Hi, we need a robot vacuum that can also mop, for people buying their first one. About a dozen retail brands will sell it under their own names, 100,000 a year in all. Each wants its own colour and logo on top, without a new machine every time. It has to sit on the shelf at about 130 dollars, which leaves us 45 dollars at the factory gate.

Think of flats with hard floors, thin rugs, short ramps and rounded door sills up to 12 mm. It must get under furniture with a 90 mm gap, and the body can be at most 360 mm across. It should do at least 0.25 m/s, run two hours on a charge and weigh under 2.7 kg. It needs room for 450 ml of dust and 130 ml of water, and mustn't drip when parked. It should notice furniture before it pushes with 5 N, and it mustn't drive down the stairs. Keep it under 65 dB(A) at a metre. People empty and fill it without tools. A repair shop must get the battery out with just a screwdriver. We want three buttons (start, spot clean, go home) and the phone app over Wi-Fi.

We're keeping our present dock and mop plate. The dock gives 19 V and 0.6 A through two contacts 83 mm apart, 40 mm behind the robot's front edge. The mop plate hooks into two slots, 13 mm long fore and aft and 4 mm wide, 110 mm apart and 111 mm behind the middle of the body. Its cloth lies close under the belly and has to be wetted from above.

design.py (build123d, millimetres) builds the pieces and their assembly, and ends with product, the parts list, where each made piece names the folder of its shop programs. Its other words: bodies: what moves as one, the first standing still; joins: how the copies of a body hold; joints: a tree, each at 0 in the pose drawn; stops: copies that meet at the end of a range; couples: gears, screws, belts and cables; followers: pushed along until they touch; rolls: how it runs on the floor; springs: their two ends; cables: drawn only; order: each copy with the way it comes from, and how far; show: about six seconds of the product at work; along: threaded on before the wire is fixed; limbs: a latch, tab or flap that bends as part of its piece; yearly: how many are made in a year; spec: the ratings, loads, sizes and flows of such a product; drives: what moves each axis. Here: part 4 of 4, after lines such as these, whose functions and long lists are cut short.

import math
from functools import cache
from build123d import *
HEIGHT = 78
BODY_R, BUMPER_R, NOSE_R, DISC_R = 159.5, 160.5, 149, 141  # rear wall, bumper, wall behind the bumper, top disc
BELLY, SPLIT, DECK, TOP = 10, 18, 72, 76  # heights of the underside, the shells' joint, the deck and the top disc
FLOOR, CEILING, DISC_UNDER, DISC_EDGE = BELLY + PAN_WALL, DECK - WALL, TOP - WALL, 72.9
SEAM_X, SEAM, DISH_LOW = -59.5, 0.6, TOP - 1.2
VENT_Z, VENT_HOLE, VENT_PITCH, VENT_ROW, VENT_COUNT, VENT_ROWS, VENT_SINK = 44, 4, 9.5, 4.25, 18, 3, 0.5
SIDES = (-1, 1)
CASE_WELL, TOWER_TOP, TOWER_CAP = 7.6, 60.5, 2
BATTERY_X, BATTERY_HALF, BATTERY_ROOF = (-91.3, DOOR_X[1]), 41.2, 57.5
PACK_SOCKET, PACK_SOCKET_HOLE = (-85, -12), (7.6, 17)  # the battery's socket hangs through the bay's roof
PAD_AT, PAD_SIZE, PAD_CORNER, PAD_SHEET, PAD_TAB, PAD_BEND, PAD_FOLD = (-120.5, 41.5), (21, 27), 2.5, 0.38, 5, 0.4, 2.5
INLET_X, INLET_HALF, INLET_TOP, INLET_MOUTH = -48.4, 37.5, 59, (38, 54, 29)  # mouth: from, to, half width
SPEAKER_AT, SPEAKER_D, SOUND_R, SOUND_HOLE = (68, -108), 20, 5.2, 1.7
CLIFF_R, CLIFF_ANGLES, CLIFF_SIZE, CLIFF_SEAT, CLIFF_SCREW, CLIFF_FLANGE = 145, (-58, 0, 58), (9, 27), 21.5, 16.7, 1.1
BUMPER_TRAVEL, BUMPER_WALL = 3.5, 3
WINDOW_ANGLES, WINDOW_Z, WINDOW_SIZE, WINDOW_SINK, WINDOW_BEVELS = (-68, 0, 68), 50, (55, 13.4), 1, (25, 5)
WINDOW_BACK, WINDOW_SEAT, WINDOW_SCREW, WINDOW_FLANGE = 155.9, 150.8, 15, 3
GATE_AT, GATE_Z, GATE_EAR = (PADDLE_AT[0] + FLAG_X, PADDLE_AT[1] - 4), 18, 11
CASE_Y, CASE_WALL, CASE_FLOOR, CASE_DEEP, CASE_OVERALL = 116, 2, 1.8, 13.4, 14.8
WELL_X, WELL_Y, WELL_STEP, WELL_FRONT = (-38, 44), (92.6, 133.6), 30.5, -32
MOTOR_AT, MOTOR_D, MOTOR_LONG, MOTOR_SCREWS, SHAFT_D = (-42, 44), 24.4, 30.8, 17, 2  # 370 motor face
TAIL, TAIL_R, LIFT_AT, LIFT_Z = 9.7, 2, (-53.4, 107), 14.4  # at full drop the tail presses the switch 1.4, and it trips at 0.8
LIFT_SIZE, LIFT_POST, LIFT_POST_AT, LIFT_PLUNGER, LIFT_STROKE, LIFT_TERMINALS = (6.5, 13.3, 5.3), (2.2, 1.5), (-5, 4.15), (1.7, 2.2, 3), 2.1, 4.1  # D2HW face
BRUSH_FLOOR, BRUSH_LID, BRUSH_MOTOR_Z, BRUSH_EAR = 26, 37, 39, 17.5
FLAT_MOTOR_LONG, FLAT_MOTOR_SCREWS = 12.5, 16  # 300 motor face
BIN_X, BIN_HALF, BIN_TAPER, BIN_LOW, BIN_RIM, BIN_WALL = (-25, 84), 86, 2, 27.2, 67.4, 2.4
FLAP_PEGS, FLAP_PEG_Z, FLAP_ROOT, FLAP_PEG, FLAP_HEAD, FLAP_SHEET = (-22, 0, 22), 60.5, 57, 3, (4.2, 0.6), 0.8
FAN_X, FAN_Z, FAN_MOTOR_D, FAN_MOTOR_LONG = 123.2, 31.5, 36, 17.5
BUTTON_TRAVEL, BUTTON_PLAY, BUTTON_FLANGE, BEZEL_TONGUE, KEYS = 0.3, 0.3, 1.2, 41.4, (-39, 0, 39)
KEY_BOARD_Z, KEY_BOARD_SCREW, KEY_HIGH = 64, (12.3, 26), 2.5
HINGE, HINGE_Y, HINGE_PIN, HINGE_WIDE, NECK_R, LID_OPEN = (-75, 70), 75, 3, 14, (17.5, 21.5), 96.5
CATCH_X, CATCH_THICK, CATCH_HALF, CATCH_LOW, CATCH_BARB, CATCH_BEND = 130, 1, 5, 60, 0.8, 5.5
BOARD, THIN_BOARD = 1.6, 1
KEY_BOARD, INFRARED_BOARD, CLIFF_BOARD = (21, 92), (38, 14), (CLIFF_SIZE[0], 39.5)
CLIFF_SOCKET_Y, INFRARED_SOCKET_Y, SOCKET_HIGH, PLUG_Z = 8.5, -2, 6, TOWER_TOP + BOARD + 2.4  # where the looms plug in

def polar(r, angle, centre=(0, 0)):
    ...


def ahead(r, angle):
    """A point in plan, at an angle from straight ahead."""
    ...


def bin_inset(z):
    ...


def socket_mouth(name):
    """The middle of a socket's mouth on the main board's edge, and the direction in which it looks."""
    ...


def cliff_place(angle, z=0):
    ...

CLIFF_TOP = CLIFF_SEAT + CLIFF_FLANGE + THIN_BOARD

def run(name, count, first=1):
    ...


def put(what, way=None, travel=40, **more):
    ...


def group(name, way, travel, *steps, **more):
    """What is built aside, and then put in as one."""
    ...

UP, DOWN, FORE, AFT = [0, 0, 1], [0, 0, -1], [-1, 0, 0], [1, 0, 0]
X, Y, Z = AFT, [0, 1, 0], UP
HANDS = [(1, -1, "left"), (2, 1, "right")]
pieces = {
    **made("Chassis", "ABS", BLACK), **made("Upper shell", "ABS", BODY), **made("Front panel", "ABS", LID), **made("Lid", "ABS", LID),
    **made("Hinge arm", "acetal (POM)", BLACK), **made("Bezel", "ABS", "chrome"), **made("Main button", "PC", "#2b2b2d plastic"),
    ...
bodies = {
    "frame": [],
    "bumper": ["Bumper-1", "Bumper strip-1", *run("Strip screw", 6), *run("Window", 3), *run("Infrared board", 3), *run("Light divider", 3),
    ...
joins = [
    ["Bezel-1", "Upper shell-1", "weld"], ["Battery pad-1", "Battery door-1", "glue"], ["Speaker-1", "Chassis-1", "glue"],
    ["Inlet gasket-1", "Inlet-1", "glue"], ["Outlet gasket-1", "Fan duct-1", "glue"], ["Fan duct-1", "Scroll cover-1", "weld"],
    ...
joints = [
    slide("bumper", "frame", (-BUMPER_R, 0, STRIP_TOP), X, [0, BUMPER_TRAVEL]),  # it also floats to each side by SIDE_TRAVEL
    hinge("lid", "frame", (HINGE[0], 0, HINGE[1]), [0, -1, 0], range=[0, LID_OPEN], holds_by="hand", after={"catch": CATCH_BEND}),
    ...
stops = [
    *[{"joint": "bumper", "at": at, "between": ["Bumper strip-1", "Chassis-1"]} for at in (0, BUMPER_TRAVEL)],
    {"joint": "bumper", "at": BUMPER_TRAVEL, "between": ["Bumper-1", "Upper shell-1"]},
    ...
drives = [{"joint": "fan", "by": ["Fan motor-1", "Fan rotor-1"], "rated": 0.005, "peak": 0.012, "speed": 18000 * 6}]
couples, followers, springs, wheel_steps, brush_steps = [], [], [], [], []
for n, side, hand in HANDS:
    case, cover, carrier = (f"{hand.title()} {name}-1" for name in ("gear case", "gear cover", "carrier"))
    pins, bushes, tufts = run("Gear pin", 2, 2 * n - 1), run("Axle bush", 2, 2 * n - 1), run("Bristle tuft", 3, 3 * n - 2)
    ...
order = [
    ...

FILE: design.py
    put("Scraper lip-1", DOWN, 10), put("Scraper-1", DOWN, 15), put(run("Scraper screw", 5), DOWN, 15),
    *brush_steps, *wheel_steps, put(run("Carrier screw", 6), UP, 60),
    *group(
        "fan", UP, 60,
        put("Fan scroll-1"), put(run("Fan grommet", 3), UP, 10), put(["Fan motor-1", "Fan rotor-1"], DOWN, 20), put(run("Fan motor screw", 2), UP, 20),
        *group("impeller", UP, 20, put("Impeller-1"), put("Impeller shroud-1", UP, 10)),
        *group("fan duct", UP, 10, put("Scroll cover-1"), put("Fan duct-1", UP, 10), put("Outlet gasket-1", FORE, 10)), put(run("Scroll screw", 3), UP, 30),
    ),
    put(run("Bumper gate", 2), UP, 55), put(run("Gate screw", 2), UP, 55), put(run("Paddle", 2), UP, 50), put(run("Paddle spring", 2), UP, 45),
    put(run("Post washer", 5), UP, 40), put(run("Post screw", 5), UP, 45), put("Main board-1", UP, 15), put(run("Main board screw", 4), UP, 20),
    *group(
        "bumper", None, 0,
        put("Bumper-1"),
        *[step for n, angle in enumerate(WINDOW_ANGLES, 1) for way in [[*ahead(-1, angle), 0]]
            for step in (put(f"Window-{n}", way, 20), *group(f"infrared {n}", way, 20, put(f"Infrared board-{n}"), put(f"Light divider-{n}", [-v for v in way], 10)),
                put(run("Infrared board screw", 2, 2 * n - 1), way, 20))],
        put("Bumper strip-1", DOWN, 10), put(run("Strip screw", 6), DOWN, 15),
        path=[[0, 0, 2.6], [-170, 0, 0]],
    ),
    *group("tank", UP, 65, put("Water tank-1"), put("Tank lid-1", UP, 15), put(run("Wick", 2), DOWN, 15), put("Vent valve-1", UP, 10), put("Filler plug-1", UP, 10)),
    *group(
        "bin", UP, 65,
        put("Bin-1"), put("Flap-1", path=[[4, 0, 0], [0, 0, 45]]),
        *group("filter", UP, 50, put("Filter frame-1"), put("Filter mesh-1", AFT, 15), put("Filter sponge-1", AFT, 15), put("Pleated filter-1", AFT, 15),
            put("Filter gasket-1", AFT, 10)),
        *group("bin cover", UP, 15, put("Bin cover-1"), put("Bin handle-1", UP, 10), put("Handle pin-1", FORE, 12), put("Handle pin-2", AFT, 12)),
    ),
    *group(
        "top", UP, 65,
        put("Upper shell-1"), put("Bezel-1", UP, 10), put(["Main button-1", *run("Side button", 2)], DOWN, 65),
        *group("keys", DOWN, 55, put("Button board-1"), put([*run("Key switch", 3), *run("Key plunger", 3)], UP, 10)), put(run("Button board screw", 4), DOWN, 55),
        *group("lid", UP, 35, put("Lid-1"), put(run("Hinge arm", 2), DOWN, 10), put(run("Hinge screw", 4), DOWN, 30), put("Hinge pin-1", [0, -1, 0], 22),
            put("Hinge pin-2", Y, 22)),
        put("Front panel-1", UP, 15), put(run("Panel screw", 6), DOWN, 55),
    ),
    put(run("Case screw", 8), DOWN, 65), put("Battery-1", DOWN, 55),
    *group("door", DOWN, 15, put("Battery door-1"), put("Battery pad-1", UP, 10)), put(run("Door screw", 4), DOWN, 20),
]


def cable(d, finishes, first_way, last_way, *points):
    """Cores side by side, each d thick, through points; a point is on the frame unless a body's name leads it."""
    owners, spots = zip(*[(point[0], Vector(point[1:])) if isinstance(point[0], str) else ("frame", Vector(point)) for point in points])
    ways = [way.normalized() for way in (Vector(first_way), *[(b - a).normalized() + (c - b).normalized() for a, b, c in zip(spots, spots[1:], spots[2:])],
        Vector(last_way))]
    cores, across = [{"d": d, "finish": finish, "through": []} for finish in finishes], Vector(Y) if first_way == DOWN else ways[0].cross(Vector(UP))
    for body, spot, way in zip(owners, spots, ways):
        across = (across - way * across.dot(way)).normalized()
        for k, core in enumerate(cores):
            core["through"].append([body, [round(v, 2) for v in spot + across * (d + 0.1) * (k - (len(cores) - 1) / 2)], [round(v, 3) for v in way]])
    return cores


def lead(socket, d, finishes, last_way, *points, pin=0):
    """A loom from its plug on the main board's edge, or a core from the pin that lies so far from the plug's middle."""
    mouth, angle = socket_mouth(socket)
    start = polar(pin, angle + 90, mouth)
    return cable(d, finishes, (*polar(1, angle), 0), last_way, (*start, PLUG_Z), *points)


def mirrored(side, *points):
    return [(*point[:-2], side * point[-2], point[-1]) for point in points]


def infrared_end(angle):
    return ("bumper", *ahead(WINDOW_SEAT - THIN_BOARD - 1.5, angle), WINDOW_Z + INFRARED_SOCKET_Y + 2.5)


def cliff_end(angle):
    return tuple((cliff_place(angle, CLIFF_TOP + SOCKET_HIGH) * Pos(0, CLIFF_SOCKET_Y)).position)


def pack_core(side, finish):
    """A pole of the battery's lead. It lies in a loop, so that the pack comes out of its bay before it is unplugged."""
    x, y, z, r = PACK_SOCKET[0] + 4.5, PACK_SOCKET[1] + side * 3.75, BATTERY_ROOF - 7.6, 6.3 - side * 0.9
    return cable(1.5, [finish], DOWN, [0.2, -0.8, -0.55], (PACK_SOCKET[0], y, TOWER_TOP - SOCKET_HIGH), (PACK_SOCKET[0], y + 5, z - 0.8), (x - r, 10, z - 1),
        (x - r, 28, z), (x, 28 + r, z), (x + r, 28, z + 1), (x + r - 1.5, 14, z + 1), (x + r - 1, 4, z - 1.2 - side * 0.5))


def beside_bay(z):
    """The looms to the rear run between the bin's bay and the left carrier."""
    return [(x, 3 - WELL_Y[0], z) for x in (-36, -26, 34, 44)]


POWER, SIGNAL = ("red plastic", "black plastic"), ("grey plastic", "black plastic")
PAD_TAB_X, KEY_PLUG_Z = PAD_AT[0] + PAD_SIZE[0] / 2 - 1, KEY_BOARD_Z + BOARD + 1.5
# Both wheel sockets count their pins towards +y (A, B, +3V3, Hall, ground, lift), and both lift switches lie the same way round.
MOTOR_PINS, FAN_PINS = -4, -2.5  # pins 1 and 2, from the plug's middle
LIFT_CORES = [(SIGNAL[1], 3, 0), (SIGNAL[0], 5, LIFT_TERMINALS)]  # finish, pin, terminal: ground to NO in the middle, the input to COM behind the plunger

# Rails:  VPACK  battery, 9 to 12.6 V, through a plug with two 3 A contacts a pole and fuse F1 (5 A); the pack has its own protection board and thermistor
#         VBAT   VPACK behind the power latch Q6, which the main button or the dock turns on and the controller holds; 2.2 A running, 5.3 A for moments with all motors at their peak, which F1 bears
#         VDOCK  19 V 0.6 A from the dock through the charging pads, fuse F2 (1 A) and diode D1 to the charger U8, which feeds VPACK with 0.74 A by itself
#         +3V3   buck converter U2 from VBAT, 0.5 A: controller, gyroscope, Wi-Fi module, sensors
# Wheel motors   VBAT, H-bridges U5 and U6 (DRV8870, held by PWM to the motors' 5600 rpm and limited to 0.93 A, which is the 0.6 N m peak); Hall encoders and lift switches on controller inputs; wheel looms, 6 x AWG 24
# Brush motors   VBAT through fuses F4 and F5 (0.75 A), MOSFETs Q3 and Q4 with freewheel diodes and shunts that sense a jam; the right socket is poled the other way; 2 x AWG 26
# Fan motor      VBAT through fuse F3 (3 A) and a 3 A plug to its built-in driver, 2.6 A at most; PWM from the controller and its speed pulses back; fan loom, 4 x AWG 22
# Cliff sensors, infrared boards and bumper gates   +3V3, controller inputs; one loom each, AWG 28
# Buttons and lamps   controller inputs and outputs; ribbon, 6 x AWG 30.   Speaker   +3V3, class-D amplifier U7; 2 x AWG 28
# The looms come up round the main board's edge, and are plugged in from outside once it is screwed down; each has a bight that gives its plug the stroke.
# There is no emergency stop: any button, a lifted wheel or a stall shuts the drivers off, and the watchdog's reset drops the latch.
cables = [
    *[core for side, finish in zip(SIDES, POWER) for core in pack_core(side, finish)],
    *lead("fan", 1.2, POWER[::-1], [1, 0.6, 0], (-87.5, -90.5, 64), (-78, -94, 62.5), (-66, -92.5, 61), (-53, -89.8, 62.5), *beside_bay(65), (53, -86.8, 64.5),
        (62.5, -79.5, 63), (80, -66, 57), (93, -48, 36), (96, -25, 24), (FAN_X - 15.4, -9.3, 22), pin=FAN_PINS),
    *lead("speaker", 0.8, POWER, DOWN, (-97, -91, 64.5), (-89, -97, 62), (-76, -98, 60), (-62, -95, 58.5), (-50, -91.5, 59.5), *beside_bay(61.5), (55, -95, 57),
        (65, -105, 42), (*SPEAKER_AT, FLOOR + 5)),
    *lead("pads", 1.2, POWER[1:], DOWN, (-137, -24, 59), (-133, -26.5, 50), (-122, -36, 45), (-112.5, -41, 36), (PAD_TAB_X, -PAD_AT[1], FLOOR + PAD_SHEET), pin=1.25),
    *lead("pads", 1.2, POWER[:1], DOWN, (-137, -21, 59), (-132, -20.5, 51), (-120, -19.5, 48), (-108, -12, 46), (-106, 0, 45.5), (-108, 22, 45), (-111, 39, 41),
        (PAD_TAB_X, PAD_AT[1], 30), (PAD_TAB_X, PAD_AT[1], FLOOR + PAD_SHEET), pin=-1.25),
    *lead("front infrared", 1, SIGNAL, DOWN, (-135, 0, 59.5), (-130.5, 0, 49.5), (-135, 0, 44.5), (-139.5, 0, 49), (-143.8, 0, 54.5), infrared_end(0)),
    *lead("front cliff", 0.9, SIGNAL, DOWN, (-137, 22.5, 59), (-135, 21, 49), (-141, 13, 39), cliff_end(0)),
    *cable(0.8, SIGNAL, AFT, FORE, (*socket_mouth("keys")[0], TOWER_TOP + BOARD + 1.5),
        *[(x, y, 61) for x, y in ((-72, 6), (-70, -10), (-63, -18), (-56.5, -12), (-53, -2.5))],  # the loop lets the top lift off before it is unplugged
        (-47, 0, 60.3), (-43.6, 0, 63.7), (SEAM_X + KEY_BOARD[0] / 2 + 2, 0, KEY_PLUG_Z)),
]
for n, side, hand in HANDS:
    plug_y = socket_mouth(f"{hand} wheel")[0][1]
    cables += [
        *lead(f"{hand} wheel", 1.4, POWER[::-1], [0, side, 0], (-72.5, plug_y + MOTOR_PINS, 59), *mirrored(side, (-70, 50, 47), (-61, 53, 37), (-47, 62, 34),
            (f"{hand} suspension", MOTOR_AT[0], CASE_Y - MOTOR_LONG - BOARD, MOTOR_AT[1] - 8)), pin=MOTOR_PINS),
        *[core for k, (finish, pin, terminal) in enumerate(LIFT_CORES[::side]) for x, y in [(LIFT_AT[0] - LIFT_SIZE[0] - 1.6 - k, LIFT_AT[1] + side * terminal)]
            for core in lead(f"{hand} wheel", 0.8, [finish], DOWN, (-73.5, plug_y + pin, 59), *mirrored(side, (-74, 55 + 2 * k, 42), (-67 - k, 61 + k, 25), (-60 - k, 78, 19),
                (-60.5 - k, 92, 20.5), (x, y - 4, 22), (x, y, LIFT_Z + LIFT_SIZE[2] / 2 + 0.25)), pin=pin)],
        *lead(f"{hand} brush", 1, POWER, [0.5, 0, -0.85], *mirrored(side, (-114.5, 81, 64), (-111, 87.5, 62.5), (-101, 90.5, 60), (-91, 90, 57),
            (-86, 90, BRUSH_MOTOR_Z + FLAT_MOTOR_LONG))),
        *lead(f"{hand} cliff", 0.9, SIGNAL, DOWN, *mirrored(side, (-132, 50.5, 59.5), (-127, 56, 49), (-117, 72, 44.5), (-107, 89, 44), (-98, 104, 44), (-89, 114, 42)),
            cliff_end(side * CLIFF_ANGLES[2])),
        *lead(f"{hand} infrared", 1, SIGNAL, DOWN, *mirrored(side, (-126, 61, 61), (-122, 70, 55), (-112, 84, 50), (-101, 98, 53), (-84, 113, 57), (-68, 124, 57),
            (-59, 133.5, 56)), infrared_end(side * WINDOW_ANGLES[2])),
        *lead(f"{hand} gate", 0.8, SIGNAL, DOWN, *mirrored(side, (-137, 33, 60), (-133, 32, 53), (-122, 29, 49), (-111, 30.5, 41),
            (GATE_AT[0] - 4.5, GATE_AT[1] - 1.5, GATE_Z + 10.5))),
    ]

product = {
    "name": "Robot vacuum and mop cleaner",
    "yearly": 100000,
    "pieces": pieces, "bodies": bodies, "joins": joins, "joints": joints, "stops": stops, "couples": couples, "followers": followers,
    "springs": springs, "drives": drives, "cables": cables, "order": order,
    "limbs": [
        {"name": "catch", "of": "Lid-1", "box": [[CATCH_X - 2, -CATCH_HALF - 1, CATCH_LOW - 4], [CATCH_X + 3, CATCH_HALF + 1, DISC_UNDER - 0.5]],
            "at": [CATCH_X + CATCH_THICK / 2, 0, DISC_UNDER], "axis": [0, -1, 0], "range": [0, CATCH_BEND]},
        {"name": "flap", "of": "Flap-1", "box": [[-INLET_HALF, INLET_MOUTH[0] - 4, -FLAP_SHEET - 1], [INLET_HALF, FLAP_ROOT, 1]],
            "at": [BIN_X[0] + bin_inset(FLAP_ROOT) + BIN_WALL + FLAP_SHEET / 2, 0, FLAP_ROOT], "axis": [0, -1, 0], "range": [0, 45]},
    ],
    "rolls": {"along": FORE, "wheels": [["left wheel", "Tyre-1"], ["right wheel", "Tyre-2"], ["caster roller", "Caster roller-1"]]},
    "show": [
        {"move": {"main button": BUTTON_TRAVEL}, "seconds": 0.3},
        {"move": {"main button": 0, "roll": 420, "left brush": 1080, "right brush": 1080, "fan": 3600}, "seconds": 2.4, "steady": True},
        {"move": {"bumper": BUMPER_TRAVEL}, "seconds": 0.3},
        {"move": {"bumper": 0, "roll": 300, "caster swivel": 180, "left brush": 1440, "right brush": 1440, "fan": 5040}, "seconds": 0.9},
        {"move": {"catch": CATCH_BEND}, "seconds": 0.2},
        {"move": {"lid": LID_OPEN}, "seconds": 1},
        {"move": {"bin handle": 90}, "seconds": 0.4},
        {"move": {"bin": 65}, "seconds": 0.9},
    ],
    "spec": {
        "size": [2 * BUMPER_R, None, HEIGHT],
        "grams": 2400,
        "volts": 11.1, "watts": 25, "run_hours": 2,
        "flows": [{"of": "air", "in": [INLET_X + 11, 0, BELLY + 1], "out": [BODY_R - 2, -VENT_PITCH / 2, VENT_Z], "open": {"flap": 45}, "bore": 3}],
    },
}
